**Background**

An ergonomics laboratory studies people who work stooped for long spells. It needs a passive back support exoskeleton: an unpowered frame, worn over work clothes, that holds the trunk in a stoop and takes its load to the floor. The laboratory fits each one to a measured wearer and replaces single parts itself.

**Goals**

- Hold 40 N m at S1, and no level of the back may sink more than 20 degrees past where the wearer stops.
- Let the wearer rise without using the hands. One hand frees the back for bending, with at most 15 N.
- If the control breaks, the support must stay on.
- Carry load to the floor with the knees straight or slightly bent.
- Allow walking: hip 75 degrees forward, 10 back, 12 out and 5 in; knee 100; ankle 15 each way.
- The hold on the lower leg must not open while the shoe is in place.

**Constraints**

- Back: S1, L3, T12, T7 and C7 lie 70, 120, 130 and 150 mm apart. From standing, the first four levels bend 51, 26, 29 and 20 degrees forward and 19, 4, 7 and 10 back. The frame must follow this and stop there.
- Hips 310 mm wide; hip to knee 350 to 410 mm and knee to ankle 335 to 375 mm, in steps of 15 mm or less; soles 70 to 80 mm wide.
- Mass 3.2 kg; width at most 530 mm.
- 50,000 held stoops, indoors, with dust and sweat.
- Fasteners to ISO or DIN.
- Five a year, at a build cost below 6,000 euros each.
- The maker is a small device workshop with sheet, welding, machining and bending equipment and a nylon powder printer of 200 x 250 x 330 mm. Suppliers offer castings, mouldings, laminates, springs, heat treatment, grinding and plating.

---

**What 40 N m means along the body**

1. **Spine loads.** C7 lies 470 mm above S1, so 40 N m is 40 / 0.47 = 85 N across the top. The moment falls to 85 x 0.40 = 34 N m at L3, 24 at T12 and 13 at T7.

2. **Hip loads.** A bar 165 mm behind the hips carries the spine clear of the body. Each half takes 20 N m, which is 20 / 0.165 = 121 N at each hip.

**Holding a stoop that the wearer chooses**

3. **A lock, not a spring.** A spring that gives 40 N m at 51 degrees gives only 40 x 15 / 51 = 12 N m at 15. A friction disc with two faces at 10 mm radius and a coefficient of 0.15 needs 40,000 / (0.15 x 10 x 2) = 13 kN of clamping, too much for a hand release. A ratchet at each of the four levels holds by shape. Its sloped tooth backs let the wearer rise.

4. **Teeth every 15 degrees.** The pawl bears at about 13.5 mm radius, so one tooth takes 40,000 / 13.5 = 3 kN. On 1 mm of flat depth and 10 mm of width that is 300 MPa. Half the pitch would halve the depth and at least double the pressure. Ratchets and pawls are therefore 420 stainless, hardened. The tooth pushes 0.7 to 0.8 mm above the pawl's pivot, so load draws the nose in. A loaded pawl cannot be pulled out until the wearer rises a little.

5. **Plates around each joint.** Two 2.5 mm plates, 16 mm apart, belong to the link below; two cheeks beside the ratchet belong to the link above. Each plate takes half the pawl's load: 1,500 / (5 x 2.5) = 120 MPa at the pin. A limiter's nose in the ratchet's notch sets each level's range. Carbon laminate would weigh less, at about 1.6 against 2.8 g/cm³, but it would be bought in for five sets a year and its loaded holes would want bushes. The cost aim decides for laser-cut 7075.

**Freeing four joints with one hand**

6. **One rope.** A 0.6 mm stainless rope runs from T7 round a sheave in every pawl's tail, along the hip bar and onto a spool at the right hip. Four separate ropes would each need setting; one rope pulls every pawl alike. Springs seat the pawls, so a slack or broken rope leaves the back locked.

7. **Grip first, then wind.** Stooping draws rope, so the spool must turn freely until it is wanted. The lever's first 18 degrees shut a rubber-lined jaw on the spool. The next 62 turn jaw and spool together and wind 11.3 mm x 1.08 rad = 12 mm of rope; the pawls take an estimated 9. The jaw lets the spool slip, at an estimated 17 to 35 N, when the wearer bends with the lever up.

**From the hip bar to the floor**

8. **Steel where the bar starts.** At the first cross bolt the bending is 121 N x 161 mm = 19.5 N m. The cross bolts run front to back, so the 3.1 mm hole leaves the 10 mm spigot about 93 mm³ of section modulus and 19,500 / 93 = 210 MPa; from top to bottom it would leave 50 mm³ and 390 MPa. The torsion of 20 N m adds about 140 MPa of shear, together some 320 MPa. 6061 would yield; the flange is 42CrMo4 at 40 HRC. The tube outside it is 14 x 3 mm 6061.

9. **Two pins at each hip.** A ball joint would also let the leg twist, and its stops are hard to place. An 8 mm pivot for spread and a 6 mm pin for pitch each get plain stops. Legs beside the thighs, 414 mm between centres, keep the width within the limit.

10. **A knee that stands on its stop.** A single hinge cannot follow the knee's moving centre, so the shells would rub. A crossed four-bar follows it. The stop lies 4 degrees past straight, which puts the knee's centre about 14 mm behind the line from hip to ankle; 121 N then holds it shut with 1.7 N m. A bought friction stay of 6.5 N m holds the lower leg at other angles, not the trunk.

11. **Telescopes.** A 14 mm rod slides in an 18 mm tube. A cross bolt sets the length in 10 mm steps, and a slit lets it pinch the rod.

12. **The shoe locks the calf clamp.** A calf jaw can open only by drawing a collar 7 mm toward the shoe's place, by a rope. Once the shoe is in, it blocks both plungers. The calf therefore goes in first.

13. **A yoke in four sections.** It is 408 mm wide, more than the printer takes. Two wings, a base and a bridge overlap, with eight pegs, glue and screws. Each peg takes an M3 nut from the wearer's side. The nut's pocket is 6.6 mm over the corners, so the pegs are 9.5 mm wide and keep 1.5 mm of wall; 7.5 mm would leave under 0.5.

**Making five sets a year**

- No part has its own mould or die.
- Plates, cheeks, knee links and release levers: laser-cut, with fits reamed in a jig.
- Spine links, limiters and hip parts: milled. Links are worked from both sides.
- Ratchets and pawls: milled soft, hardened, bores ground. Pivot pins: turned, hardened, ground.
- Hip tubes: bent cold at 65 mm radius. Leg tubes: sawn from drawn stock.
- Yoke, pads, thigh shells and calf jaws: printed in PA12.
- Bought: dry bushes, ball bearings, V-groove sheaves, friction stays, rope fittings, webbing, buckles, and screws, dowels and clips to ISO or DIN.

**Building and servicing**

1. Press each ratchet's bush and dowel the ratchet between its cheeks.
2. Fix the link above and its pad between the same cheeks, before the plates cover the link's dowel. The top pair takes the yoke with its straps.
3. From the base upward, build each spine unit on one plate, then close it with the second plate, clips and bolts.
4. Fit flanges, hip tubes, rope guide and hip blocks.
5. Build the release on its own plate and screw it to the right block.
6. Build each leg with its straps, then hang it from its hip block.
7. Reeve the rope last and check that all four pawls lift.

At the three upper levels, clips and through bolts let one pawl or ratchet be changed without disturbing the legs. At S1, one half of the hip bar has to come off first.

**Check against the brief**

- 40 N m at S1: to be tested. The ratchet's tooth root, estimated near 900 MPa, and the hip tube's bolt holes have the least margin.
- Sinking at most 20 degrees: met, 15.
- Back spacing and ranges: met, the ranges to within half a degree; a limiter stops each level.
- Rising without hands: met. The sloped tooth backs push each pawl out against a spring of 2.4 N/mm x 6.3 mm = 15 N, which takes about 0.2 N m at the joint.
- Release within 15 N: **missed in part**. Lifting the pawls takes an estimated 10, once the wearer has risen enough to unload them. While the wearer bends, a jaw that slips only at 35 N adds (35 - 10) x 11.3 / 37 = 8 N at the knob, 18 in all. A softer connecting rod must let it slip below 26 N; the hand force is then to be tested.
- Support stays on if the control breaks: **missed in part**. It does with a slack or broken rope, but a rope that jams while drawn would keep the pawls out. The rope's anchor at T7 must let go when a stoop pulls against the jam, at a load above the softened jaw's 26 N and the wheels' friction, to be set by test. A lever that sticks up is not caught by this, as the jaw slips first: its return must be tested with dust and sweat, and with its spring broken.
- Load to the floor: **missed in part**. Straight legs pass the downward force to the floor, but the knee stays cannot hold it once the knees bend. The hips are free, so at any knee angle the pitch moment returns to the wearer's pelvis and thighs. Each knee needs a lock, in place of its stay, that holds a slight bend under load; its torque and weight have to be worked out. The laboratory must say whether the pitch moment may stay with the wearer; else hips and ankles need locks too, and the feet longer treads than the present 14 mm.
- Walking: ranges met. Hip 86 forward, 19 back, 15 out, 7 in; knee 120; ankle 20 each way. The friction stays resist the knees at every step, which is to be tested on wearers. The locks that replace them must leave the knee free to straighten, and to bend once the foot is lifted; that needs the same test.
- Calf hold shut with the shoe in: to be tested. The interlock is only as firm as the shoe that the plungers rest against; if that gives way, they must be set lower, against the sole.
- Hips 310 mm: met, about 340 clear. This width is fixed; another wearer may need other tubes.
- Leg lengths: met, about 345 to 415 and 331 to 381 mm, in 10 mm steps.
- Soles: met, 66 to 86 mm.
- Mass 3.2 kg: **missed**, estimated 3.5. Aluminium plates are part of the price. 300 g must come off, plus what the locks add. The hip and calf blocks, about 320 g in all, can give only part. The spine and ankle plates weigh about 300 g, of which laminate would save at most 300 x (2.8 - 1.6) / 2.8 = 130 g, at more cost; a weight list must find the rest in the yoke, the legs and the steel parts.
- Width: met, 475 mm over the knee stays. The knee locks may stand out (530 - 475) / 2 = 27 mm further on each side.
- 50,000 stoops: to be tested. With cross bolts from top to bottom the hip bar is estimated at 100,000, and twice the life is thin where a break drops the trunk: they run front to back, out of the worst bending. The torsion stays, and the rope guide's holes still run top to bottom, at up to 121 N x 130 mm = 16 N m, so the bar's life must be worked out again before release, and with it that of the ratchet's tooth root at 900 MPa.
- Dust and sweat: to be tested. The thrust rings, hardened dowels, sheaves, and calf and return springs are not stainless and will rust first. Stainless ones must replace them where their strength allows; the others need plating or grease.
- ISO or DIN fasteners: met for screws, nuts, washers, dowels and clips. In the nylon, nuts to ISO 4032 sit in pockets printed into the wearer's side of the thigh shells and the yoke; heat-set inserts would be a catalogue part.
- Cost: not costed. The parts list and the workshop's hours must be priced against the 6,000 euros. Laser-cut plates, printed sections and the absence of tooling serve it.

**Not yet in the model that follows**

- Holding up its release: rope anchor, softer connecting rod, knee locks and, if the laboratory needs them, hip and ankle locks with longer treads.
- To be done before delivery: weight and rust protection.

design.py (build123d, millimetres) builds the pieces and their assembly, and ends with product, the parts list, where each made piece names the folder of its shop programs. Its other words: bodies: what moves as one, the first standing still; joins: how the copies of a body hold; joints: a tree, each at 0 in the pose drawn; flexible: thin and springy; stops: copies that meet at the end of a range; loops: pins that close a linkage; couples: gears, screws, belts and cables; springs: their two ends; cables: drawn only; order: each copy with the way it comes from, and how far; show: about six seconds of the product at work; stands: false if it is held, hung or bolted down; bends: pressed aside as the other moves; yearly: how many are made in a year; spec: the ratings, loads, sizes and flows of such a product. Part 1 of 4:

FILE: design.py
"""Passive back-support exoskeleton: a ratchet spine under a shoulder yoke, carried to the floor by two legs."""

from collections import defaultdict, namedtuple
from functools import cache
from math import acos, asin, atan2, copysign, cos, degrees, hypot, radians, sin, sqrt, tan

from build123d import *

# x is the wearer's left, y is rearward, z is up. Spine pieces are drawn in side view: X rearward, Y up, Z across.

# ---------------------------------------------------------------- Skeleton
LEG_X = 207
SPREAD_Z = 842  # hip spread axis, level with the hip bar
HIP_Z = 807
KNEE_TOP_Z, KNEE_LOW_Z = 463, 417  # the two rows of knee pins
ANKLE_Z = 101
PELVIS_TILT = 4
BAR_Y = 165
SPINE_LENGTHS = (70, 120, 130)  # S1 to L3 to T12 to T7; the yoke is the last 150 to C7
SPINE_LEANS = (10, -6, -2, 20)  # forward of upright: a hollow at L3, a hump at T7
SPINE_RANGES = ((-18.8, 51.4), (-4.2, 25.8), (-6.9, 29.1), (-10, 20))
SPINE_SETS = (19, 4, 4, 19)  # each link's angle in its housing, whole teeth apart
SPREAD_IN, SPREAD_OUT = 7, 15
HIP_BACK, HIP_FORWARD = 15, 90
KNEE_BEND, KNEE_PAST, ANKLE_SWING, JAW_OPEN = 120, 4, 20, 28
PAWL_LIFT, LEVER_GRIP, CLAMP_SWING = 9, 18, 62

# ---------------------------------------------------------------- Holes and fits
M3_CLOSE, M3_FREE, M4_CLOSE, M4_FREE = 3.2, 3.4, 4.2, 4.5
PITCH = {3: 0.5, 4: 0.7, 6: 1}
LEAD = 0.4  # lead-in of bores and spigots
PIN_PLAY = 0.04  # off the pin, in an H7 hole
PRESS, DOWEL_PRESS = 0.03, 0.02  # on a turned pin; off the hole of an ISO 2338 dowel
PIN_HEAD = (5, 0.8)  # of the small pressed pins
SIDE_PLAY = 0.3
NUT_PLAY = 0.2  # over the flats, in a printed pocket
DRILL_POINT = 118
ROPE, FERRULE = 0.6, (2.5, 2.5)  # 7 x 49 stainless, breaks at 250 N; its crimped stop
SPLICE, SPLICE_Z = (3, 12), 232  # the crimp sleeve that sets a calf rope's length

# ---------------------------------------------------------------- Vertebral unit, about its pivot
PLATE = 2.5
LINK_W, UNIT_W = 10, 16  # between the cheeks, between the side plates
PIVOT_D = 5  # pins of pawls, pulleys and knees
SPINE_PIN_D, BUSH_D, SHIM = 6, 8, (12, 0.3)  # the ratchet's pin, its wrapped bush and its DIN 988 thrust rings
PAWL_AT, ROLLER_AT, PULLEY_AT = (12.8, -13.2), (20.5, -7.2), (32.5, 10)
HEAD_BOLTS = ((0, -23.5), (13, -23.5))
LIMITER_BOLTS = ((11, 19.5), (22, 19.5), (21.5, 9.5))
LIMITER_BOSS = 3.1
TAB_BOLTS = ((0, 25.5), (0, 34.5))
TAB_PIN = (0, 17)  # doubles the bolts' leverage on the link
LUG_BOLTS = ((-12, 12), (-16.5, 3.5))
PLATE_FRONT, PLATE_REAR, PULLEY_LUG_R = -7, 23.5, 8.5
HEAD_FRONT, HEAD_REAR, HEAD_TOP, HEAD_BOTTOM = -4.4, 17.5, -19, -28
STEMS, STEM_REAR, STEM_FOOT, FORK_ARM = (11, 10, 9), 4.5, 13.5, 4.2  # depth of each link's stem, and of an arm of its fork
RATCHET_R, HUB_R, TOOTH = 14, 10.5, 15
TOOTH_LAND, TOOTH_APEX = 4.5, 11  # the tip's land in degrees, and the radius at which face and back would meet
TOOTH_ROOT = 0.8
TEETH_FROM, TEETH_TO, RIM_FROM = 196, 286, 190  # teeth only where the pawl can reach
NOTCH_FROM, NOTCH_TO, NOTCH_R, NOSE_R, NOTCH_LUG = -33, 60, 7.5, 11, (13, 75)  # the limiter's nose lies in this notch
CHEEK_ROOT = 4.5  # the corners of the same notch in the cheeks
DRIVE_PIN_R, DRIVE_PIN_ANGLES = 7.2, (110, 190, 270)
PAWL_MEETS, PAWL_BITE, PAWL_NOSE, BACKLASH = 275, 1.2, 0.2, 0.1  # where the tooth's face stands, and how deep the nose goes
PAWL_UNDER, PAWL_BOSS, PAWL_TAIL, PAWL_THROAT, PAWL_SLOT, PAWL_SLOT_FROM = -17.4, 4, 3.3, 2.6, 4.4, 3.5
SPRING_AT, SPRING_POCKET, SPRING_POCKET_DEPTH = 6.5, 6.4, 7.5
ROPE_ENTRY, ROPE_HOLE, ANCHOR_HOLE = 16, 4.2, 1.8  # down through the limiter; the top one holds the ferrule
FAIRLEAD_W, FAIRLEAD_FLOOR = 4.5, 14  # a slot for two rollers on the limiter's upper bolts
PULLEY_D, PULLEY_ROOT = 15, 13
BEARING_D, BEARING_W, BEARING_SEAT, BEARING_SHOULDER = 11, 5, 10.99, 9.5  # ball bearing 685 in each pulley
ROLLER_D, ROLLER_ROOT, ROLLER_W, ROLLER_PIN_L = 8, 5.6, 4, 12.4
GUIDE_ROLLER_D, GUIDE_ROOT = 10, 8
SHEAVE_D, SHEAVE_ROOT, SHEAVE_W = 12, 10, 4  # V-groove ball bearing V623
AXLE_D, AXLE_L = 4, 4.4  # a bolt clamps this sleeve and leaves its roller free
BAR_AT, LOW_PULLEY_AT, BASE_BOTTOM = (6.5, -31), (31, -40), -44.5
TURN_THREAD = 7  # for the sheave under the base block
KEEPER_GAP, KEEPER_ANGLE, KEEPER_SUNK = 0.2, 110, 9  # a dowel at that sheave's rim keeps a slack rope in its groove
FLANGE_D, FLANGE_T, FLANGE_PCD, FLANGE_PILOT = 27, 3, 21, 12
FLANGE_BORE = (10, 21)  # lightens the neck, from the pilot's end
PAD_BACK, PAD_T, PAD_BOW = -22, 4, 150
PAD_HALF, PAD_TOP, PAD_WAIST, PAD_TIP, PAD_LOW = 50, 30, -2, 8, (37, -9)
PAD_SLOTS, PAD_SLOT = (38.5, 43), (2.5, 13)

# ---------------------------------------------------------------- Yoke
YOKE_STATIONS = (0, 110, 205)  # x of the three columns below
YOKE_ROWS = (  # (y, z) of the face that lies on the wearer, from the tongue up and over the shoulder
    ((129, 1175), (123, 1175), (109, 1175)),
    ((131, 1235), (127, 1234), (121, 1226)),
    ((126, 1296), (123, 1293), (121, 1278)),
    ((106, 1355), (102, 1350), (102, 1326)),
    ((66, 1401), (60, 1391), (62, 1364)),
    ((6, 1424), (-2, 1406), (4, 1381)),
    ((-66, 1387), (-68, 1365), (-61, 1354)),
)
YOKE_T, RIB_HEIGHT, RIB_W, BACK_RIB_W = 4, 7, 10, 7
TAPER_FROM, TIP_SHARE, RIB_TIP_SHARE = 0.58, 0.55, 0.26  # toward a horn's tip, its wall and its ribs thin to these shares
YOKE_EDGE = ((0, 1191), (9, 1191, 3), (12, 1187, 4), (29, 1190, 22), (51, 1227, 26), (137, 1205, 44), (204, 1338, 260), (204, 1450))  # half outline, x and z
HORN_PLAN = ((215, 160), (210, 40, 200), (196, -46, 32), (145, -58, 110), (110, -50, 22), (88, -6))  # half outline from above, x and y
YOKE_WINDOW = ((63, 1265, 8), (102, 1329, 9))
YOKE_SLOTS, YOKE_SLOT, YOKE_SLOT_LEAN = ((92, 1268), (135, 1249)), (9, 47), 25
CROWN_VIEW = 60  # neck and shoulder ribs are drawn looking down at this angle: x, and the distance up the slope
CROWN_ORIGIN = (0, 0, 990)
NECK = ((0, 91), (52, 98), (84, 112), (106, 134), (115, 170), (108, 206), (93, 234), (74, 256))
SHOULDER_RIBS = (((113, 50), (126, 105), (133, 165), (125, 250)), ((152, 42), (169, 102), (176, 160), (168, 245)))
BACK_RIBS = ((68, 1341), (56, 1256), (56, 1234))  # half length and z
EYE_X, EYE_ALONG, EYE_R, EYE_HOLE, EYE_W, EYE_RISE = 153, 0.745, 7, 7, 8, 9.5
LAP_FROM, LAP_T, LAP_SUNK = 42, 2.5, 0.5
LAP_EDGE = ((72, 1177), (72, 1265), (58, 1273), (80, 1320), (80, 1398))  # half outline, x and z; it leaves the window's corner square
LAP_SCREWS, LAP_LEANS = (BACK_RIBS[1:], ((52, BACK_RIBS[0][1]), BACK_RIBS[0])), (0, 22)  # x and z on base and bridge, and each one's lean
LAP_PEG, LAP_BOSS, LAP_PLAY, LAP_NUT = (9.5, 8), (15, 12.5), 0.8, 5.5  # diameter, and height over the wearer's side; the nut bears at that height
YOKE_BUILD_TILT = -42
KEEL, KEEL_W = ((132, 1193), (144, 1197, 3), (144, 1215, 2), (151, 1219, 3), (145, 1259, 5), (133, 1263)), 18  # y and z of the lug behind the tongue
TANG = ((146, 1219), (142, 1254), (137, 1254), (137, 1198))  # y and z of the bracket's blade, bonded and pinned in the lug
TANG_ROOT, TANG_PLAY, TANG_PIN = 4, 0.15, (140, 1245)
SHOULDER_WEB, WEB_T, SEAM = 38, 1.2, 20

# ---------------------------------------------------------------- Hip bar and hips
BAR_D, BAR_WALL, BAR_X, BAR_BEND, BAR_START = 14, 3, 188, 65, 38
BAR_BOLTS = (46, 56)
BAR_SPIGOT, BAR_SPIGOT_ROOT = 42, 1.5  # the flange's spigot in the tube and the radius at its root
BAR_SOCKETS, BAR_TAPER = ((10, 13), (9, BAR_SPIGOT + 1)), 2  # diameters and depths, reamed in the tube; the spigot tapers down between its bolts
BAR_HOLE_X, BAR_SLOT, BAR_SLOT_W, BAR_SLOT_END = 93, (22, 58), 3, 10
GUIDE_BOLTS, GUIDE_ARC, GUIDE_W, GUIDE_DROP, GUIDE_SEAT = (14, 34, 54), (6, 62), 15, 17, 4.5
BLOCK_IN, BLOCK_OUT, BLOCK_Y, BLOCK_TOP, BLOCK_UNDER = 30, 10, 34.8, 33, 13  # about the spread axis
BLOCK_ROOF, BLOCK_WALL, BLOCK_SCREW_Y, PINCH_DROP, BLOCK_SLIT = 11, 3, 12.5, 9.8, 1.6
CROWN_POCKET, CROWN_POCKET_R = (18, 16), 5.5  # lightens the block from the wearer's side
TOP_SCREW_SUNK, TOP_THREAD_Z = 3.2, 14  # the tube's two locating screws
FITTING, TONGUE, TONGUE_R, FORK_GAP = 18, 10, 8.6, 10.2
FITTING_SHOULDER, FITTING_END = 9.5, 32
SOCKET_DEPTH, SPREAD_D, HIP_D = 19, 8, 6
EYE_ABOVE, EYE_BELOW, EYE_REACH, EYE_NUT = 14, 21, 7.5, 8  # the hip spring's two eyes
EYE_IN, EYE_OUT = 3, 7  # their posts carry the spring clear of the joint's outer face
LINK_HOLE_Y, LINK_HOLE = 5, (3, 4)

# ---------------------------------------------------------------- Release, about its arbor under the right hip
ARBOR_Z, ARBOR_D, ARBOR_FLAT = 812, 7, 2.7
RELEASE_GAP, LAYER_GAP, ROCKER_HUB, ROCKER_W = 4, 0.2, 6, 7
JAW_PIVOT, JAW_REACH, JAW_TAIL = (18.8, -28), 27, (6.8, 59)  # the pivot's radius and angle; the long end hangs under the arbor; the tail, from the pivot
JAW_T, JAW_EYE, JAW_BACK, CRANK_R = 3, 3.7, 4, 9.5
LINING_T, LINING_ARC, LINING_PROUD, JAW_SLACK = 2.5, (-64, -34), 1.2, 3  # rubber of 90 Shore A; the jaw stands open by so many degrees
BOW_T, BOW_W, BOW_DEPTH, BOW_EYE = 1, 1.4, 14, 3  # the connecting rod is a bow spring of 11.5 N/mm, which sees under 600 MPa
ENTRY_AT, ENTRY_POST = (33, 15), (6, 8)
HANDLE_ANGLE, HANDLE_R, HANDLE_W, KNOB = 224, 37, 8, (14, 12)
LEVER_STOP_RS, HOME_STOP_R, LUG_R, HORN_ANGLE, HORN_W = (11, 17), 9.5, 10, 165, 5
ANCHOR_AT, ANCHOR_L, ANCHOR_PLANE = (33, 46), 7, 2.8  # the return spring hangs between two pins, under the spool's rim
SPOOL_D, SPOOL_DRUM, SPOOL_W, SPOOL_CUP, SPOOL_FLOOR, SPOOL_GROOVE = 28, 22, 9, 16, 2.5, (3.6, 5.2)
SPOOL_SLIT, SPOOL_SLIT_END, SPOOL_POCKET, COVER_D, COVER_T = (1.6, 4.8), 9.5, (2.7, 2.7), 18, 1

# ---------------------------------------------------------------- Legs
ROD_D, ROD_WALL, TUBE_D, TUBE_BORE = 14, 2, 18, 14.4
SOCKET_D, SPIGOT_D = 14.1, 14.2
THIGH_TUBE_TOP, THIGH_PIN_Z, THIGH_ROD_END = 713, 702, 610
SHANK_TUBE_END, SHANK_PIN_Z, SHANK_ROD_TOP = 262, 275, 345
THIGH_SPARE_Z, TUBE_SLIT, THIGH_SLIT_Z, SHANK_SLIT_Z = 692, 1.6, 683, 283  # a slit lets the length bolt pinch the rod
THIGH_SETTINGS = range(-20, 60, 10)
SHANK_SETTINGS = range(-10, 50, 10)  # the calf clamp is slid by as much, so that its ropes keep their length
KNEE_SPANS, KNEE_EDGE, KNEE_REARS, KNEE_BACK, KNEE_FACES = (20, 24), 6, (15, 6), 11, (10.5, 8)
KNEE_SET = 3  # the pins stand behind the line from hip to ankle
SPIGOT, KNEE_SLOT, KNEE_SLOT_BACK, CENTRE_LINK_T = 22, 5.3, 6.5, 5
KNEE_LINK_W, KNEE_EYE_R, KNEE_STOP_D, KNEE_STOP_ALONG = 8, 5, 4, 9
STAY_TOP_Z, STAY_LOW_Z, STAY_ARM, STAY_HUB, STAY_HUB_W, STAY_W, STAY_T, STAY_SPACER = 514, 366, 92, 35, 16, 12, 3, 5
SHELL_Z, SHELL_H, SHELL_WAIST, SHELL_T = 621, 66, 48, 4
SHELL_PLAN = ((50, -60), (9.5, -30, 45), (9.5, 72, 62), (115, 76, 80), (143, 68))  # outer face: inward, rearward
SHELL_SLOT, SHELL_SLOT_IN, SHELL_SLOT_Z = (4.5, 17), 7, 19.5
SADDLE_W, SADDLE_H, SADDLE_T, SADDLE_GAP, SADDLE_BLEND, SADDLE_SCREW = 44, 22, 2.5, 1, 3.3, (17, 6)
SHELL_NUT = 4  # where the saddle's nuts bear in the shell, inward from the tube's middle
THIGH_WEB = 15
CALF_Z, CALF_H, CALF_OUT, CALF_IN, CALF_HALF = 332, 26, 16, 21, 19
CALF_PIVOT, CALF_FLOOR, CALF_LEVER_T, CALF_LEVER_RISE = (15, 12.5), 9.5, 10, 2
CALF_SLIT, CALF_PINCH, CALF_EAR, CALF_NOTCH = 3.2, (-12.3, -4), 7.5, (7.6, 10.4)
CALF_NOSE, CALF_ROLLER, CALF_ROLLER_HOLE = (28, 10.5), (6, -6.8), 10  # the ropes' rollers, on the block's inner face
LEVER_HUB, LEVER_EDGE, LEVER_PAD, LEVER_END, LEVER_POST, JAW_SCREWS = 4.7, 7.5, 18.5, 20, (16.5, 13), (4.5, 11)
LEVER_EAR, LEVER_EAR_R, LEVER_EAR_T, LEVER_EAR_HOLE = (12, 5), 2.8, 2.4, 2.5  # the spring hooks in here, inside the block's slot
CALF_JAW_H, CALF_JAW_T, JAW_THREAD = 16, 3.5, 6
CALF_JAW = ((-12, LEVER_PAD), (20, LEVER_PAD, 6), (44, 52, 34), (84, 52, 32), (100, 11))  # inner face, about the lever's pivot
SLEEVE_TOP, SLEEVE_END, SLEEVE_SOCKET, SLEEVE_PIN_Z = 190, 122, 26, 180
ANKLE_PLATE_T, ANKLE_PLATE_TOP, ANKLE_BOLTS_Z = 4, 150, (143, 131)
ANKLE_PLATE_EDGE = ((42, 9, 5), (42, 50, 5), (14, 76, 15), (12.5, ANKLE_PLATE_TOP, 3))
FLOOR_GAP = 1  # under the plate, whose foot is an arc about the ankle
STIRRUP_T, STIRRUP_W, STIRRUP_HEAD, STIRRUP_BEND, STIRRUP_IN = 5, 14, 12, 6.5, 3
CRANK_TOP, CRANK_LOW, CRANK_IN, TREAD_END = 78, 55, 22, 115  # the tread lies on the floor under the shoe
ANKLE_STOP_R, ANKLE_STOP_D, ANKLE_BUSH_L = 10, 4, 8
HOOK_AT, HOOK_H, HOOK_W, HOOK_T, HOOK_BARB = 106, 33, 12, 3.3, 3
HOOK_FOOT, HOOK_SLOT, HOOK_SCREWS = (41, 3.5), (7, 36), (80.5, 88.5)  # it slides to clear soles of 66 to 86 mm
PLUNGER_Y, PLUNGER_Z, PLUNGER_D, PLUNGER_CLIP = 37, 33, 4, -24
PLUNGER_TIP, PLUNGER_BUTTON, PLUNGER_SHOULDER = 27, (6, 2), 5  # the front plunger ends flush with the stirrup
HEEL_TIP, HEEL_FLANGE, HEEL_SHOULDER_L = 44, (6.6, 1), 6  # the rear one stands in the shoe's place until the heel pushes it out
COLLAR_D, COLLAR_W, COLLAR_POST, ROPE_RISE = 10, 5, 7.4, 6.5  # the rope's pin stands on top of the collar
LUG_PITCH, LUG_W, LUG_H, LUG_OUT, LUG_BORE, GUIDE_FLANGE, GUIDE_SCREW_RISE = 12.2, 9, 12, 9, 4.03, 3, 12.5  # the guide, on the plate's outer face
CARRIER_FOOT, CARRIER_H, CARRIER_REACH, CARRIER_NOSE, CARRIER_ROLLER = 5.5, 7, 19.5, 3.2, 16.3  # the roller's carrier, from the plate's inner face

# ---------------------------------------------------------------- Coil springs: wire, outside, active coils, free length (less the hooks round the posts)
PAWL_SPRING = (0.7, 6, 6, 14.5)
HIP_SPRING = (0.7, 7, 20, 24)
CALF_SPRING, CALF_HOOK = (1, 7, 19, 23.8), 3.4  # from its last coil to the ear's hole
RETURN_SPRING = (0.7, 5.3, 47, 33.6)
PLUNGER_SPRING = (0.45, 5.6, 7, 18)
HEEL_SPRING = (0.4, 6.4, 8, 29)
POST_D, POST_L, POST_GROOVE, POST_HEAD = 4, 11, 7.2, (6, 0.8)  # what the hooks hang on

# ---------------------------------------------------------------- Drawing aids
Wrap = namedtuple("Wrap", "x y r")  # a circle that an outline wraps round; r is negative where the outline is hollow
X, Y, Z = Vector(1, 0, 0), Vector(0, 1, 0), Vector(0, 0, 1)
STANDING = (Align.CENTER, Align.CENTER, Align.MIN)


def polar(r, angle, about=(0, 0)):
    return about[0] + r * cos(radians(angle)), about[1] + r * sin(radians(angle))


def turned(point, angle, about=(0, 0)):
    dx, dy = point[0] - about[0], point[1] - about[1]
    return polar(hypot(dx, dy), degrees(atan2(dy, dx)) + angle, about)


def bearing(a, b):
    return degrees(atan2(b[1] - a[1], b[0] - a[0]))


def apart(a, b):
    return hypot(b[0] - a[0], b[1] - a[1])


def meeting(a, ra, b, rb, side):
    """The point ra from a and rb from b, left (1) or right (-1) of the way from a to b."""
    d = apart(a, b)
    return polar(ra, bearing(a, b) + side * degrees(acos((ra * ra + d * d - rb * rb) / (2 * ra * d))), a)


def course(nodes, closed):
    """Circles and the headings between them. A node is a corner (x, y), a rounded corner (x, y, r) or a Wrap."""
    circles = [n if isinstance(n, Wrap) else Wrap(n[0], n[1], 0) for n in nodes]
    pairs = zip(circles, circles[1:] + circles[:1] * closed)
    headings = [bearing(a, b) + degrees(asin((a.r - b.r) / apart(a, b))) for a, b in pairs]
    for k, n in enumerate(nodes):
        if len(n) == 3 and not isinstance(n, Wrap):
            turn = (headings[k] - headings[k - 1] + 180) % 360 - 180
            r = copysign(n[2], turn)
            circles[k] = Wrap(*polar(r / cos(radians(turn / 2)), headings[k - 1] + turn / 2 + 90, n), r)
    return circles, headings


def run_of(circles, headings, shift=0):
    """Straights and arcs along a course, shifted to its right."""
    edges, closed = [], len(circles) == len(headings)
    for k, heading in enumerate(headings):
        a, b = circles[k], circles[(k + 1) % len(circles)]
        if a.r and (k or closed):
            turn = copysign((copysign(1, a.r) * (heading - headings[k - 1])) % 360, a.r)
            edges.append(Edge.make_three_point_arc(*(polar(a.r + shift, headings[k - 1] + turn * f - 90, a) for f in (0, 0.5, 1))))
        start, end = polar(a.r + shift, heading - 90, a), polar(b.r + shift, heading - 90, b)
        if apart(start, end) > 1e-6:
            edges.append(Edge.make_line(start, end))
    return edges


def outline(*nodes):
    """The face inside a closed course that runs counter-clockwise."""
    return Face(Wire(run_of(*course(nodes, True))))


def strip(nodes, left, right):
    """The face between two sides of an open course."""
    a, b = (run_of(*course(nodes, False), shift) for shift in (-left, right))
    return Face(Wire([*a, Edge.make_line(a[-1] @ 1, b[-1] @ 1), *b[::-1], Edge.make_line(b[0] @ 0, a[0] @ 0)]))


def both_sides(half):
    """A half outline on +X, and its mirror image, in counter-clockwise order."""
    return [*half, *((-n[0], *n[1:]) for n in half[::-1] if n[0])]


def sector(r0, r1, a0, a1):
    arcs = [Edge.make_three_point_arc(*(polar(r, a) for a in (a0, (a0 + a1) / 2, a1))) for r in (r1, r0)]
    return Face(Wire([arcs[0], Edge.make_line(polar(r1, a1), polar(r0, a1)), arcs[1], Edge.make_line(polar(r0, a0), polar(r1, a0))]))


def prism(face, start, end, plane=Plane.XY, mode=Mode.ADD):
    """Extrudes a face that is drawn on the plane, between two heights above it."""
    return extrude(plane.offset(start) * face, end - start, dir=plane.z_dir, mode=mode)


def block(xs, ys, zs, mode=Mode.ADD):
    with Locations((min(xs), min(ys), min(zs))):
        Box(*(abs(b - a) for a, b in (xs, ys, zs)), align=(Align.MIN,) * 3, mode=mode)


def lathe(profile, plane=Plane.XY, mode=Mode.ADD):
    """Revolves (radius, height) corners about the plane's Z."""
    section = plane.location * (Plane.XZ * outline(*profile))
    return revolve(section, Axis(plane.origin, plane.z_dir), mode=mode)


def hole(at, along, d, depth, lead=0, far_lead=0, point=False):
    """A hole from a face, with lead-in chamfers; a blind one may end in the drill's point."""
    r = d / 2
    mouth = [(r + lead, 0), (r, lead)] if lead else [(r, 0)]
    end = [(r, depth - far_lead), (r + far_lead, depth)] if far_lead else [(r, depth)]
    lathe([(0, 0), *mouth, *end, (0, depth + point * r / tan(radians(DRILL_POINT / 2)))], Plane(at, z_dir=along), Mode.SUBTRACT)


def tapped(at, along, d, depth):
    """A blind thread at its major diameter, with the tap drill three pitches deeper."""
    hole(at, along, d - PITCH[d], depth + 3 * PITCH[d], point=True)
    hole(at, along, d, depth)


def pierce(points, d, start, end, lead=0):
    for x, y in points:
        hole((x, y, start), Z, d, end - start, lead, lead)


def nut_pocket(seat, depth):
    """A printed pocket for an M3 nut, from the face that the nut bears on."""
    with BuildSketch() as hexagon:
        RegularPolygon((NUTS[3][0] + NUT_PLAY) / 2, 6, major_radius=False)
    prism(hexagon.face(), 0, depth, seat, Mode.SUBTRACT)


def web_way(stations, count):
    """Cross sections through stations (point, direction of the width); the first and last also give their heading."""
    path = Edge.make_spline([s[0] for s in stations], [stations[0][2], stations[-1][2]])
    planes = []
    for k in range(count + 1):
        at = k / count * (len(stations) - 1)
        n = min(int(at), len(stations) - 2)
        ease = (at - n) ** 2 * (3 - 2 * (at - n))
        across, heading = Vector(stations[n][1]) * (1 - ease) + Vector(stations[n + 1][1]) * ease, path % (k / count)
        planes.append(Plane(path @ (k / count), across - heading * across.dot(heading), heading))
    return planes


def ribbon(stations, width, thickness, count=24, before=()):
    """Webbing through the cross sections that come before, and on through the stations."""
    return Solid.make_loft([plane * Wire.make_rect(width, thickness) for plane in (*before, *web_way(stations, count))])


def web_loop(plane, bar, apex, seam_end, width):
    """Webbing round a bar, sewn back on itself from the apex to the seam's end; the bar's corners follow the apex
    counter-clockwise. Gives the station at which the strap leaves."""
    with BuildSketch() as loop:
        add(outline(*(Wrap(*at, WEB_T) for at in (apex, *bar))))
        add(strip([apex, seam_end], WEB_T - 0.05, WEB_T - 0.05))
        add(outline(apex, *bar), mode=Mode.SUBTRACT)
    prism(loop.face(), -width / 2 - 0.1, width / 2 + 0.1, plane)
    end = plane.from_local_coords(polar(-1, bearing(apex, seam_end), seam_end))
    return end, plane.z_dir, (end - plane.from_local_coords(apex)).normalized()


# ---------------------------------------------------------------- Frames that follow from the sizes
SIDE = Plane.YZ.location  # side view: X rearward, Y up, Z to the wearer's left
FRONT = Plane.XZ  # front view: X across, Y up, Z forward
PELVIS = Pos(0, 0, HIP_Z) * Rot(PELVIS_TILT, 0, 0) * Pos(0, 0, -HIP_Z)
HOUSING_LEANS = [lean - set_ for lean, set_ in zip(SPINE_LEANS, SPINE_SETS)]
VERTEBRAE = [polar(-hypot(*BAR_AT), bearing((0, 0), BAR_AT) + HOUSING_LEANS[0], turned((BAR_Y, SPREAD_Z), PELVIS_TILT, (0, HIP_Z)))]
for length, lean in zip(SPINE_LENGTHS, SPINE_LEANS):
    VERTEBRAE.append(polar(length, 90 + lean, VERTEBRAE[-1]))
HOUSINGS = [Pos(0, *at) * Rot(lean, 0, 0) * SIDE for at, lean in zip(VERTEBRAE, HOUSING_LEANS)]
ROTORS = [Pos(0, *at) * Rot(lean, 0, 0) * SIDE for at, lean in zip(VERTEBRAE, SPINE_LEANS)]
UNIT_OUTSIDE = UNIT_W / 2 + PLATE
CHEEK_OUTSIDE = LINK_W / 2 + PLATE
RUNNING_W = UNIT_W - SIDE_PLAY  # what turns between the side plates
DRIVE_PINS = [polar(DRIVE_PIN_R, angle) for angle in DRIVE_PIN_ANGLES]
FLANGE_BOLTS = [polar(FLANGE_PCD / 2, angle) for angle in (45, 135, 225, 315)]
BASE_BOLTS = [(BAR_AT[0] + x, BAR_AT[1] + y) for x, y in FLANGE_BOLTS]
SPRING_SEAT = HEAD_TOP - SPRING_POCKET_DEPTH - (SPRING_POCKET - PAWL_SPRING[1]) / 2 / tan(radians(DRILL_POINT / 2))
ON_ROLLER, ON_GUIDE, ON_SHEAVE, ON_PULLEY, ON_SPOOL = ((d + ROPE) / 2 for d in (ROLLER_ROOT, GUIDE_ROOT, SHEAVE_ROOT, PULLEY_ROOT, SPOOL_DRUM))
KEEPER_AT = polar((SHEAVE_D + 3) / 2 + KEEPER_GAP, KEEPER_ANGLE, (BAR_AT[0], -ON_SHEAVE))  # X and Z
PAWL_TAIL_WAY = bearing(PAWL_AT, ROLLER_AT)
CALF_ROPE_X = CALF_NOSE[0] + 0.1 + ROLLER_W / 2
CALF_ROPE_RUNS = [apart((CALF_ROPE_X - CALF_PIVOT[0], CALF_ROLLER[0] - CALF_PIVOT[1]), turned(LEVER_POST, angle)) for angle in (0, JAW_OPEN)]
STROKE = round(CALF_ROPE_RUNS[1] - CALF_ROPE_RUNS[0], 1)  # the rope that an opening jaw draws from its plunger


# ---------------------------------------------------------------- Spine
def plate_crown():
    """The top of a side plate, from its rear edge round the pulley lug to its front."""
    return [(PLATE_REAR + 0.5, 1, 1.5), Wrap(*PULLEY_AT, PULLEY_LUG_R), Wrap(*LIMITER_BOLTS[1], 4), Wrap(*LIMITER_BOLTS[0], 4), (PLATE_FRONT, 20.4, 3)]


def make_side_plate():
    with BuildPart() as plate:
        prism(outline((PLATE_FRONT, HEAD_BOTTOM, 1), (PLATE_REAR - 1.5, HEAD_BOTTOM, 1), *plate_crown()), 0, PLATE)
        pierce([(0, 0)], SPINE_PIN_D, 0, PLATE)
        pierce([PAWL_AT, PULLEY_AT], PIVOT_D, 0, PLATE)
        pierce(HEAD_BOLTS, M4_CLOSE, 0, PLATE)
        pierce(LIMITER_BOLTS, M3_CLOSE, 0, PLATE)
    return plate.part


def make_base_plate():
    with BuildPart() as plate:
        foot = [(PLATE_FRONT, 0, 6), (HEAD_FRONT, -9, 6), (HEAD_FRONT, -23, 2), Wrap(*BAR_AT, FLANGE_D / 2), (20, BASE_BOTTOM, 5), Wrap(*LOW_PULLEY_AT, PULLEY_LUG_R), (PLATE_REAR, -30, 3)]
        prism(outline(*foot, *plate_crown()), 0, PLATE)
        pierce([(0, 0)], SPINE_PIN_D, 0, PLATE)
        pierce([PAWL_AT, PULLEY_AT, LOW_PULLEY_AT], PIVOT_D, 0, PLATE)
        pierce([BAR_AT], FLANGE_PILOT, 0, PLATE)
        pierce([*LIMITER_BOLTS, *BASE_BOLTS], M3_CLOSE, 0, PLATE)
    return plate.part


def cheek(tab):
    with BuildPart() as plate:
        stem = [(5.3, 10.4, 1.5), (5.3, 28, 8), Wrap(*TAB_BOLTS[1], 3.6), (-7.5, TAB_BOLTS[0][1] + 1, 8), (-10, 17.5, 2)]
        prism(outline(Wrap(0, 0, HUB_R), *stem * tab, *(Wrap(*at, 3.8) for at in LUG_BOLTS)), 0, PLATE)
        notch = sector(NOTCH_R, 2 * HUB_R, NOTCH_FROM - 1, NOTCH_TO + 1)
        prism(notch.fillet_2d(CHEEK_ROOT, notch.vertices().sort_by_distance((0, 0, 0))[:2]), 0, PLATE, mode=Mode.SUBTRACT)
        pierce([(0, 0)], SPINE_PIN_D + 0.2, 0, PLATE)
        pierce(DRIVE_PINS + [TAB_PIN] * tab, 3 - DOWEL_PRESS, 0, PLATE)
        pierce([*LUG_BOLTS, *TAB_BOLTS * tab], M3_CLOSE, 0, PLATE)
    return plate.part


def make_cheek():
    return cheek(tab=True)


def make_yoke_cheek():
    return cheek(tab=False)


def tooth_gap(angle):
    """The gap ahead of one tooth: a radial face that blocks bending, and the next tooth's sloping back."""
    back = angle + TOOTH - TOOTH_LAND
    return outline(polar(RATCHET_R + 1, angle), polar(RATCHET_R + 1, back), polar(RATCHET_R, back), (*polar(TOOTH_APEX, angle), TOOTH_ROOT))


def make_ratchet():
    """One tooth bears the joint's whole moment, so the teeth are stubby, with a wide land."""
    half = LINK_W / 2
    with BuildPart() as ratchet:
        prism(outline((0, 0), polar(NOTCH_LUG[0], NOTCH_TO), polar(*NOTCH_LUG), Wrap(0, 0, HUB_R), polar(RATCHET_R, RIM_FROM)), -half, half)
        Cylinder(RATCHET_R, LINK_W, arc_size=360 + NOTCH_FROM - RIM_FROM, rotation=(0, 0, RIM_FROM), align=(None, None, Align.CENTER))
        Cylinder(NOTCH_R, LINK_W)
        fillet([e for e in ratchet.edges().filter_by(Axis.Z) if abs(hypot(e.center().X, e.center().Y) - NOTCH_R) < 0.01 and abs(e.center().Y) > 1], 1.6)
        for angle in range(TEETH_FROM, TEETH_TO, TOOTH):
            prism(tooth_gap(angle), -half, half, mode=Mode.SUBTRACT)
        pierce([(0, 0)], BUSH_D, -half, half, LEAD)
        pierce(DRIVE_PINS, 3.1, -half, half)
    return ratchet.part


def make_pawl():
    """The tooth pushes 0.7 mm above the pivot, so load draws the nose in. Its flank rests on the next tooth's tip,
    and its heel meets the head of the link below when the nose is 0.7 clear of the teeth."""
    half, lift = RUNNING_W / 2, radians(PAWL_LIFT)
    heel = PAWL_AT[0] - (PAWL_AT[1] - HEAD_TOP - (PAWL_AT[1] - PAWL_UNDER) * cos(lift)) / sin(lift)
    nose, chin = (polar(BACKLASH, PAWL_MEETS + 90, polar(r, PAWL_MEETS)) for r in (RATCHET_R - PAWL_BITE, RATCHET_R + 1))
    seat = polar(RATCHET_R + 0.01, PAWL_MEETS + TOOTH - TOOTH_LAND)
    throat = polar(PAWL_THROAT, bearing(nose, seat), seat)
    with BuildPart() as pawl:
        finger = [(*throat, PAWL_THROAT), (*nose, PAWL_NOSE), chin, (heel, PAWL_UNDER)]
        prism(outline(*finger, (PAWL_AT[0] + 3, PAWL_UNDER, 4), Wrap(*ROLLER_AT, PAWL_TAIL), Wrap(*PAWL_AT, PAWL_BOSS)), -half, half)
        with Locations(Pos(polar(PAWL_SLOT_FROM, PAWL_TAIL_WAY, PAWL_AT)) * Rot(0, 0, PAWL_TAIL_WAY)):
            Box(2 * SHEAVE_D, 2 * SHEAVE_D, PAWL_SLOT, align=(Align.MIN, Align.CENTER, Align.CENTER), mode=Mode.SUBTRACT)
        pierce([PAWL_AT], PIVOT_D, -half, half, LEAD)
        pierce([ROLLER_AT], 3.1, -half, half)
    return pawl.part


def limiter(k):
    """Its nose leaves joint k just its range in the ratchet's notch. The rope comes in between two rollers; at T7 it ends here."""
    low, high = NOTCH_FROM + SPINE_SETS[k] + SPINE_RANGES[k][1], NOTCH_TO + SPINE_SETS[k] + SPINE_RANGES[k][0]
    half, top = UNIT_W / 2, LIMITER_BOLTS[0][1] + LIMITER_BOSS
    with BuildPart() as stop:
        bosses = [Wrap(*at, LIMITER_BOSS) for at in LIMITER_BOLTS[::-1]]
        prism(outline((0, 0), (*polar(RATCHET_R + 1.5, low), 2.6), *bosses, (*polar(NOTCH_LUG[0] + 1, high), 2.6)), -half, half)
        Cylinder(NOSE_R, UNIT_W, mode=Mode.SUBTRACT)
        pierce(LIMITER_BOLTS, M3_CLOSE, -half, half)
        if k < 3:
            block((0, PULLEY_AT[0]), (FAIRLEAD_FLOOR, top), (-FAIRLEAD_W / 2, FAIRLEAD_W / 2), Mode.SUBTRACT)
        hole((ROPE_ENTRY, top, 0), -Y, ROPE_HOLE if k < 3 else ANCHOR_HOLE, 30)
    return stop.part


def make_limiter_s1():
    return limiter(0)


def make_limiter_l3():
    return limiter(1)


def make_limiter_t12():
    return limiter(2)


def make_limiter_t7():
    return limiter(3)


def head_turn(k):
    return HOUSING_LEANS[k + 1] - SPINE_LEANS[k]


def link(k):
    """A stem bolted between the cheeks of one unit, forking to the head that carries the next."""
    length, front = SPINE_LENGTHS[k], STEM_REAR - STEMS[k]
    top = Pos(0, length) * Rot(0, 0, head_turn(k))
    corners = [(HEAD_REAR, HEAD_BOTTOM), (HEAD_REAR, HEAD_TOP), (HEAD_FRONT, HEAD_TOP), (HEAD_FRONT, HEAD_BOTTOM)]
    head = [tuple((top * Pos(at)).position)[:2] for at in corners]
    foot = [(front, STEM_FOOT, 3), (STEM_REAR, STEM_FOOT, 3)]
    with BuildPart() as bar:
        if length > 100:
            crotch = TAB_BOLTS[1][1] + 8
            prism(outline(*foot, (STEM_REAR, crotch, 60), *head, (front, crotch)), -LINK_W / 2, LINK_W / 2)
            sill = min(head[0][1], head[3][1]) - 3
            rear = STEM_REAR + (head[0][0] - STEM_REAR) * (sill - crotch) / (head[0][1] - crotch)
            prism(outline((0, crotch - 1, 1.6), (rear - FORK_ARM, sill, 1.6), (head[3][0] + FORK_ARM, sill, 1.6)), -LINK_W, LINK_W, mode=Mode.SUBTRACT)
        else:
            prism(outline(*foot, (STEM_REAR, TAB_BOLTS[1][1], 5.2), *head, (front, TAB_BOLTS[1][1], 5.2)), -LINK_W / 2, LINK_W / 2)
        prism(outline(*head), -UNIT_W / 2, UNIT_W / 2)
        pierce([TAB_PIN, *TAB_BOLTS], 3.1, -LINK_W / 2, LINK_W / 2)
        for at in HEAD_BOLTS:
            hole((top * Pos(*at, -UNIT_W / 2)).position, Z, 4.1, UNIT_W)
        hole((top * Pos(SPRING_AT, HEAD_TOP)).position, turned((0, -1), head_turn(k)), SPRING_POCKET, SPRING_POCKET_DEPTH, LEAD, point=True)
    return bar.part


def make_lumbar_link():
    return link(0)


def make_middle_link():
    return link(1)


def make_upper_link():
    return link(2)


def make_base_block():
    half = UNIT_W / 2
    with BuildPart() as base:
        prism(outline((HEAD_FRONT, BASE_BOTTOM, 4), (HEAD_REAR, BASE_BOTTOM, 4), (HEAD_REAR, HEAD_TOP), (HEAD_FRONT, HEAD_TOP)), -half, half)
        pierce(BASE_BOLTS, 3, -half, half)
        hole((SPRING_AT, HEAD_TOP, 0), -Y, SPRING_POCKET, SPRING_POCKET_DEPTH, LEAD, point=True)
        tapped((BAR_AT[0], BASE_BOTTOM, -ON_SHEAVE), Y, 3, TURN_THREAD)
        hole((KEEPER_AT[0], BASE_BOTTOM, KEEPER_AT[1]), Y, 3 - DOWEL_PRESS, KEEPER_SUNK + 1, point=True)
    return base.part


def make_back_pad():
    across = Plane((0, 0, 0), -Z, X)  # as seen from behind the wearer
    with BuildPart() as pad:
        with BuildSketch(across):
            with BuildLine():
                Spline((-PAD_LOW[0], PAD_LOW[1]), (-PAD_HALF, PAD_TIP), (-PAD_LOW[0], 23), (0, PAD_TOP), (PAD_LOW[0], 23), (PAD_HALF, PAD_TIP), PAD_LOW)
                ThreePointArc(PAD_LOW, (0, PAD_WAIST), (-PAD_LOW[0], PAD_LOW[1]))
            make_face()
            with Locations(*((side * x, PAD_TIP - 1) for x in PAD_SLOTS for side in (1, -1))):
                Rectangle(*PAD_SLOT, mode=Mode.SUBTRACT)
        extrude(amount=2 * PAD_BACK)
        centre = PAD_BACK - PAD_BOW
        prism(Pos(centre, 0) * sector(PAD_BOW - PAD_T, PAD_BOW, -30, 30), -PAD_HALF, PAD_HALF, FRONT, Mode.INTERSECT)
        root = PAD_BACK - PAD_T / 2
        prism(outline((root, 0), Wrap(*LUG_BOLTS[1], 3.2), Wrap(*LUG_BOLTS[0], 3.2), (root, 24)), -LINK_W / 2, LINK_W / 2)
        pierce(LUG_BOLTS, M3_FREE, -LINK_W / 2, LINK_W / 2)
    return pad.part


def about_t7(at):
    return at[0] - VERTEBRAE[3][0], at[1] - VERTEBRAE[3][1]


BRACKET_BOLTS = [turned(at, SPINE_LEANS[3]) for at in LUG_BOLTS]


def make_yoke_bracket():
    """Drawn upright about T7: an eye between the cheeks, and a tang that lies hidden in the yoke's lug."""
    half = LINK_W / 2
    with BuildPart() as bracket:
        prism(outline(*(Wrap(*at, 3.4) for at in BRACKET_BOLTS[::-1]), *((*about_t7(at), r) for at, r in zip(TANG, (TANG_ROOT, 1.5, 1.5, 1.5)))), -half, half)
        pierce(BRACKET_BOLTS, 3.1, -half, half)
        pierce([about_t7(TANG_PIN)], 3 - DOWEL_PRESS, -half, half)
    return bracket.part


# ---------------------------------------------------------------- Turned pieces: (radius, height) corners
Clip = namedtuple("Clip", "groove outside thickness")
CLIPS = {5: Clip(3.2, 7, 0.6), 6: Clip(4, 9, 0.7)}  # DIN 6799


def pin_profile(d, grip, clip, head=None):
    """A headed pin with a groove for a DIN 6799 clip; the head's underside is at 0."""
    r, (across, height) = (d - PIN_PLAY) / 2, head or (clip.outside, 1.2)
    groove, edge = grip + clip.thickness + 0.05, height / 4
    return [(0, -height), (across / 2 - edge, -height), (across / 2, edge - height), (across / 2, 0), (r, 0), (r, grip), (clip.groove / 2, grip), (clip.groove / 2, groove),
            (r, groove), (r, groove + 1), (r - LEAD, groove + 1 + LEAD), (0, groove + 1 + LEAD)]


def plunger_profile(grip, head, shoulder, seat=0, nose=0):
    """A headed pin with a shoulder for the collar; beyond that may lie a press seat, and before the head a slim nose."""
    pin, r, tight = pin_profile(PLUNGER_D, grip, CLIPS[PIVOT_D], head), (PLUNGER_D - PIN_PLAY) / 2, (PLUNGER_D + PRESS) / 2
    tip = [(0, -nose), (r - 1, -nose), (r, 1.5 - nose), (r, -head[1]), (head[0] / 2, -head[1])] if nose else pin[:3]
    steps = [(PLUNGER_SHOULDER / 2, 0), (PLUNGER_SHOULDER / 2, shoulder), *[(tight, shoulder), (tight, shoulder + seat - LEAD)] * bool(seat), (r, shoulder + seat)]
    return [*tip, pin[3], *steps, *pin[5:]]


def sheave_profile(d, root, width, bore, mouth):
    """A V-grooved wheel, from 0 to its width."""
    mid = width / 2
    return [(bore / 2, 0), (d / 2, 0), (d / 2, mid - mouth / 2), (root / 2, mid - 0.4), (root / 2, mid + 0.4), (d / 2, mid + mouth / 2), (d / 2, width), (bore / 2, width)]


def pressed_pin_profile(length):
    """A 3 mm pin with a thin head, whose underside is at 0."""
    r, height = PIN_HEAD[0] / 2, PIN_HEAD[1]
    return [(0, -height), (r, -height), (r, 0), (PRESSED_R, 0), (PRESSED_R, length - 0.3), (PRESSED_R - 0.3, length), (0, length)]


PRESSED_R = (3 + PRESS) / 2
PIVOT_GRIP, HIP_GRIP, ANKLE_GRIP = 2 * UNIT_OUTSIDE + 0.1, FITTING + 0.1, ANKLE_PLATE_T + ANKLE_BUSH_L + 0.1
ARBOR_L = 2 * PLATE + 4 * LAYER_GAP + SPOOL_W
NECK_END = BAR_START - UNIT_OUTSIDE
COLLAR_FACE, GUIDE_FACE, HEEL_TRAVEL = ANKLE_PLATE_T / 2 + COLLAR_W, -ANKLE_PLATE_T / 2 - LUG_OUT, HEEL_TIP - PLUNGER_TIP
PLUNGER_NECK, HEEL_NECK = PLUNGER_TIP - PLUNGER_BUTTON[1], COLLAR_FACE + HEEL_TRAVEL + HEEL_SHOULDER_L
SPOOL_ANCHOR = (0, SPOOL_DRUM / 2 + 0.6)
PILOT_R, SPIGOT_R, SPIGOT_END_R = (d / 2 - 0.03 for d in (FLANGE_PILOT, BAR_SOCKETS[0][0], BAR_SOCKETS[1][0]))
SPIGOT_STEP = [(SPIGOT_R, NECK_END + BAR_SOCKETS[0][1] - BAR_TAPER), (SPIGOT_END_R, NECK_END + BAR_SOCKETS[0][1])]

PROFILES = {
    "pivot pin": pin_profile(PIVOT_D, PIVOT_GRIP, CLIPS[PIVOT_D]),
    "spine pin": pin_profile(SPINE_PIN_D, PIVOT_GRIP, CLIPS[SPINE_PIN_D]),
    "hip pin": pin_profile(HIP_D, HIP_GRIP, CLIPS[HIP_D]),
    "ankle pin": pin_profile(HIP_D, ANKLE_GRIP, CLIPS[HIP_D]),
    "front plunger": plunger_profile(PLUNGER_NECK - PLUNGER_CLIP, PLUNGER_BUTTON, PLUNGER_NECK - COLLAR_FACE, seat=COLLAR_W),
    "rear plunger": plunger_profile(HEEL_NECK - GUIDE_FACE, HEEL_FLANGE, HEEL_SHOULDER_L, nose=HEEL_TIP - HEEL_NECK),
    "link pin": pressed_pin_profile(2 * PLATE + LAYER_GAP),
    "crank pin": pressed_pin_profile(PLATE + LAYER_GAP + BOW_T),
    "anchor pin": pressed_pin_profile(ANCHOR_L),
    "roller pin": pressed_pin_profile(ROLLER_PIN_L),
    "spring post": [(0, -POST_L - POST_HEAD[1]), (POST_HEAD[0] / 2, -POST_L - POST_HEAD[1]), (POST_HEAD[0] / 2, -POST_L), (POST_D / 2, -POST_L),
                    (POST_D / 2, -POST_GROOVE - 0.65), (POST_D / 2 - 0.6, -POST_GROOVE - 0.65), (POST_D / 2 - 0.6, 0.65 - POST_GROOVE), (POST_D / 2, 0.65 - POST_GROOVE),
                    (POST_D / 2, 0), (PRESSED_R, 0), (PRESSED_R, PLATE - 0.3), (PRESSED_R - 0.3, PLATE), (0, PLATE)],
    "pulley": sheave_profile(PULLEY_D, PULLEY_ROOT, RUNNING_W, BEARING_SHOULDER, 2.8),
    "roller": sheave_profile(ROLLER_D, ROLLER_ROOT, ROLLER_W, 3.1, 2.4),
    "guide roller": sheave_profile(GUIDE_ROLLER_D, GUIDE_ROOT, ROLLER_W, AXLE_D + 0.1, 2.8),
    "roller sleeve": [(1.55, 0), (AXLE_D / 2, 0), (AXLE_D / 2, AXLE_L), (1.55, AXLE_L)],
    "arbor": [(1.5, 0), (ARBOR_D / 2 - 0.04, 0), (ARBOR_D / 2 - 0.04, ARBOR_L - 0.3), (ARBOR_D / 2 - 0.34, ARBOR_L), (1.5, ARBOR_L)],
    "spool": [(ARBOR_D / 2, 0), (SPOOL_D / 2, 0), (SPOOL_D / 2, SPOOL_GROOVE[0]), (SPOOL_DRUM / 2, SPOOL_GROOVE[0]), (SPOOL_DRUM / 2, SPOOL_GROOVE[1]), (SPOOL_D / 2, SPOOL_GROOVE[1]),
              (SPOOL_D / 2, SPOOL_W), (SPOOL_CUP / 2, SPOOL_W), (SPOOL_CUP / 2, SPOOL_FLOOR), (ARBOR_D / 2, SPOOL_FLOOR)],
    "knob": [(1.5, 0), (KNOB[0] / 2, 0), (KNOB[0] / 2, KNOB[1] - 1), (KNOB[0] / 2 - 1, KNOB[1]), (1.5, KNOB[1])],
    "collar": [(PLUNGER_D / 2, 0), (COLLAR_D / 2, 0), (COLLAR_D / 2, COLLAR_W - 0.3), (COLLAR_D / 2 - 0.3, COLLAR_W), (PLUNGER_D / 2, COLLAR_W)],
    "bar flange": [(0, 0.2 - PLATE), (PILOT_R - 0.3, 0.2 - PLATE), (PILOT_R, 0.5 - PLATE), (PILOT_R, 0), (FLANGE_D / 2, 0), (FLANGE_D / 2, FLANGE_T),
                   (BAR_D / 2, FLANGE_T), (BAR_D / 2, NECK_END - BAR_SPIGOT_ROOT), (SPIGOT_R, NECK_END - BAR_SPIGOT_ROOT, BAR_SPIGOT_ROOT), *SPIGOT_STEP,
                   (SPIGOT_END_R, NECK_END + BAR_SPIGOT - 1), (SPIGOT_END_R - 0.6, NECK_END + BAR_SPIGOT), (0, NECK_END + BAR_SPIGOT)],
    "ankle sleeve": [(0, SLEEVE_END), (TUBE_D / 2 - 2, SLEEVE_END), (TUBE_D / 2, SLEEVE_END + 2), (TUBE_D / 2, SLEEVE_TOP), (SOCKET_D / 2 + LEAD, SLEEVE_TOP), (SOCKET_D / 2, SLEEVE_TOP - LEAD),
                     (SOCKET_D / 2, SLEEVE_TOP - SLEEVE_SOCKET), (0, SLEEVE_TOP - SLEEVE_SOCKET)],
}


def plain_turned(name):
    with BuildPart() as piece:
        lathe(PROFILES[name])
    return piece.part


def make_pivot_pin():
    return plain_turned("pivot pin")


def make_hip_pin():
    return plain_turned("hip pin")


def make_ankle_pin():
    return plain_turned("ankle pin")


def make_link_pin():
    return plain_turned("link pin")


def make_anchor_pin():
    return plain_turned("anchor pin")


def make_roller_pin():
    return plain_turned("roller pin")


def make_spring_post():
    return plain_turned("spring post")


def make_pulley():
    with BuildPart() as pulley:
        lathe(PROFILES["pulley"])
        hole((0, 0, RUNNING_W), -Z, BEARING_SEAT, (RUNNING_W + BEARING_W) / 2, LEAD)
    return pulley.part


def make_roller():
    return plain_turned("roller")


def make_guide_roller():
    return plain_turned("guide roller")


def make_roller_sleeve():
    return plain_turned("roller sleeve")


def make_crank_pin():
    return plain_turned("crank pin")


def make_spine_pin():
    return plain_turned("spine pin")


def make_front_plunger():
    return plain_turned("front plunger")


def make_rear_plunger():
    return plain_turned("rear plunger")


def make_knob():
    return plain_turned("knob")


def make_arbor():
    with BuildPart() as arbor:
        lathe(PROFILES["arbor"])
        block((ARBOR_FLAT, ARBOR_D), (-ARBOR_D, ARBOR_D), (ARBOR_L - SPOOL_W + SPOOL_FLOOR, ARBOR_L), Mode.SUBTRACT)  # takes the spring's D-shaped eye
    return arbor.part


def make_spool():
    with BuildPart() as spool:
        lathe(PROFILES["spool"])
        slit = outline(Wrap(-SPOOL_SLIT_END, 0, SPOOL_SLIT[0] / 2), Wrap(-ARBOR_D, 0, SPOOL_SLIT[0] / 2))  # takes the spring's outer hook
        prism(slit, SPOOL_W - SPOOL_SLIT[1], SPOOL_W, mode=Mode.SUBTRACT)
        hole((*SPOOL_ANCHOR, SPOOL_W), -Z, *SPOOL_POCKET)  # the rope's ferrule lies sunk here, outside the cover
        hole((*SPOOL_ANCHOR, SPOOL_W), -Z, 1, SPOOL_W - SPOOL_GROOVE[1])
    return spool.part


def make_collar():
    with BuildPart() as collar:
        lathe(PROFILES["collar"])
        hole((0, 0, COLLAR_W / 2), X, 3, COLLAR_D)
    return collar.part


def make_bar_flange():
    """Y is the bar's upright; the bolt circle is turned to suit the base plate."""
    with BuildPart() as flange:
        lathe(PROFILES["bar flange"])
        hole((0, 0, PROFILES["bar flange"][0][1]), Z, *FLANGE_BORE, point=True)
        pierce([turned(at, HOUSING_LEANS[0] - PELVIS_TILT) for at in FLANGE_BOLTS], M3_CLOSE, 0, FLANGE_T)
        for x in BAR_BOLTS:
            hole((-BAR_D, 0, x - UNIT_OUTSIDE), X, 3.1, 2 * BAR_D)  # front to back, out of the worst bending
    return flange.part


def make_right_bar_flange():
    with BuildPart() as flange:
        add(mirror(make_bar_flange(), Plane.YZ, mode=Mode.PRIVATE))
    return flange.part


def make_ankle_sleeve():
    with BuildPart() as sleeve:
        lathe(PROFILES["ankle sleeve"])
        block((-ANKLE_PLATE_T / 2 - 0.05, ANKLE_PLATE_T / 2 + 0.05), (-TUBE_D, TUBE_D), (SLEEVE_END, ANKLE_PLATE_TOP), Mode.SUBTRACT)
        hole((0, -TUBE_D, SLEEVE_PIN_Z), Y, M3_CLOSE, 2 * TUBE_D)
        for z in ANKLE_BOLTS_Z:
            hole((-TUBE_D, 0, z), X, M3_CLOSE, 2 * TUBE_D)
    return sleeve.part


# ---------------------------------------------------------------- Yoke
def yoke_profile(x):
    """The wearer's side of the yoke, cut at x."""
    squares = [s * s for s in YOKE_STATIONS]
    weights = [1.0, 1.0, 1.0]
    for i, j in ((i, j) for i in range(3) for j in range(3) if i != j):
        weights[i] *= (x * x - squares[j]) / (squares[i] - squares[j])
    points = [(x, *(sum(w * p[axis] for w, p in zip(weights, row)) for axis in (0, 1))) for row in YOKE_ROWS]
    return Edge.make_spline(points)


def on_yoke(x, along):
    """A plane on the wearer's side of the yoke: X across it, Z out of its back."""
    across = yoke_profile(x + 0.5) @ along - yoke_profile(x - 0.5) @ along
    return Plane(yoke_profile(x) @ along, across, (yoke_profile(x) % along).cross(across))


def yoke_at(x, z):
    """The same plane, on the yoke's back at a height."""
    profile, low, high = yoke_profile(x), 0, 0.7
    for _ in range(20):
        middle = (low + high) / 2
        low, high = (middle, high) if (profile @ middle).Z < z else (low, middle)
    return on_yoke(x, low)


def lap_screws(k, sides=(1, -1)):
    """A plane on the wearer's side for each screw of the base (0) or the bridge (1); all of one section are parallel."""
    return [Plane(yoke_at(side * x, z).origin, X, (0, *polar(1, LAP_LEANS[k]))) for side in sides for x, z in LAP_SCREWS[k]]


def lap_nut(plane):
    """The face inside a peg that its nut bears on, looking to the wearer."""
    return Plane(plane.offset(LAP_NUT).origin, X, -plane.z_dir)


def yoke_layer(inner, outer, share=TIP_SHARE):
    """The yoke's whole sweep, between two heights over its wearer's side; a share of them is left at the horns' tips."""
    sections = []
    tapers = [1 - (1 - share) * sin(radians(90 * max(n / 14 - TAPER_FROM, 0) / (1 - TAPER_FROM))) ** 2 for n in range(15)]
    for k in range(-6, 7):
        planes = [on_yoke(HORN_PLAN[1][0] * k / 6, n / 14) for n in range(15)]
        outward = [Vector(0, p.z_dir.Y, p.z_dir.Z) * taper / (1 - p.z_dir.X**2) for p, taper in zip(planes, tapers)]
        a, b = (Edge.make_spline([p.origin + o * t for p, o in zip(planes, outward)], parameters=list(range(15))) for t in (inner, outer))
        sections.append(Wire([a, Edge.make_line(a @ 1, b @ 1), b, Edge.make_line(b @ 0, a @ 0)]))
    return Solid.make_loft(sections)


CROWN = Plane(CROWN_ORIGIN, X, (0, -cos(radians(CROWN_VIEW)), -sin(radians(CROWN_VIEW))))
DEEP = (-600, 200)  # through the whole yoke, in either view


def yoke_slot(at, side):
    return Pos(side * at[0], at[1]) * Rot(0, 0, -side * YOKE_SLOT_LEAN)
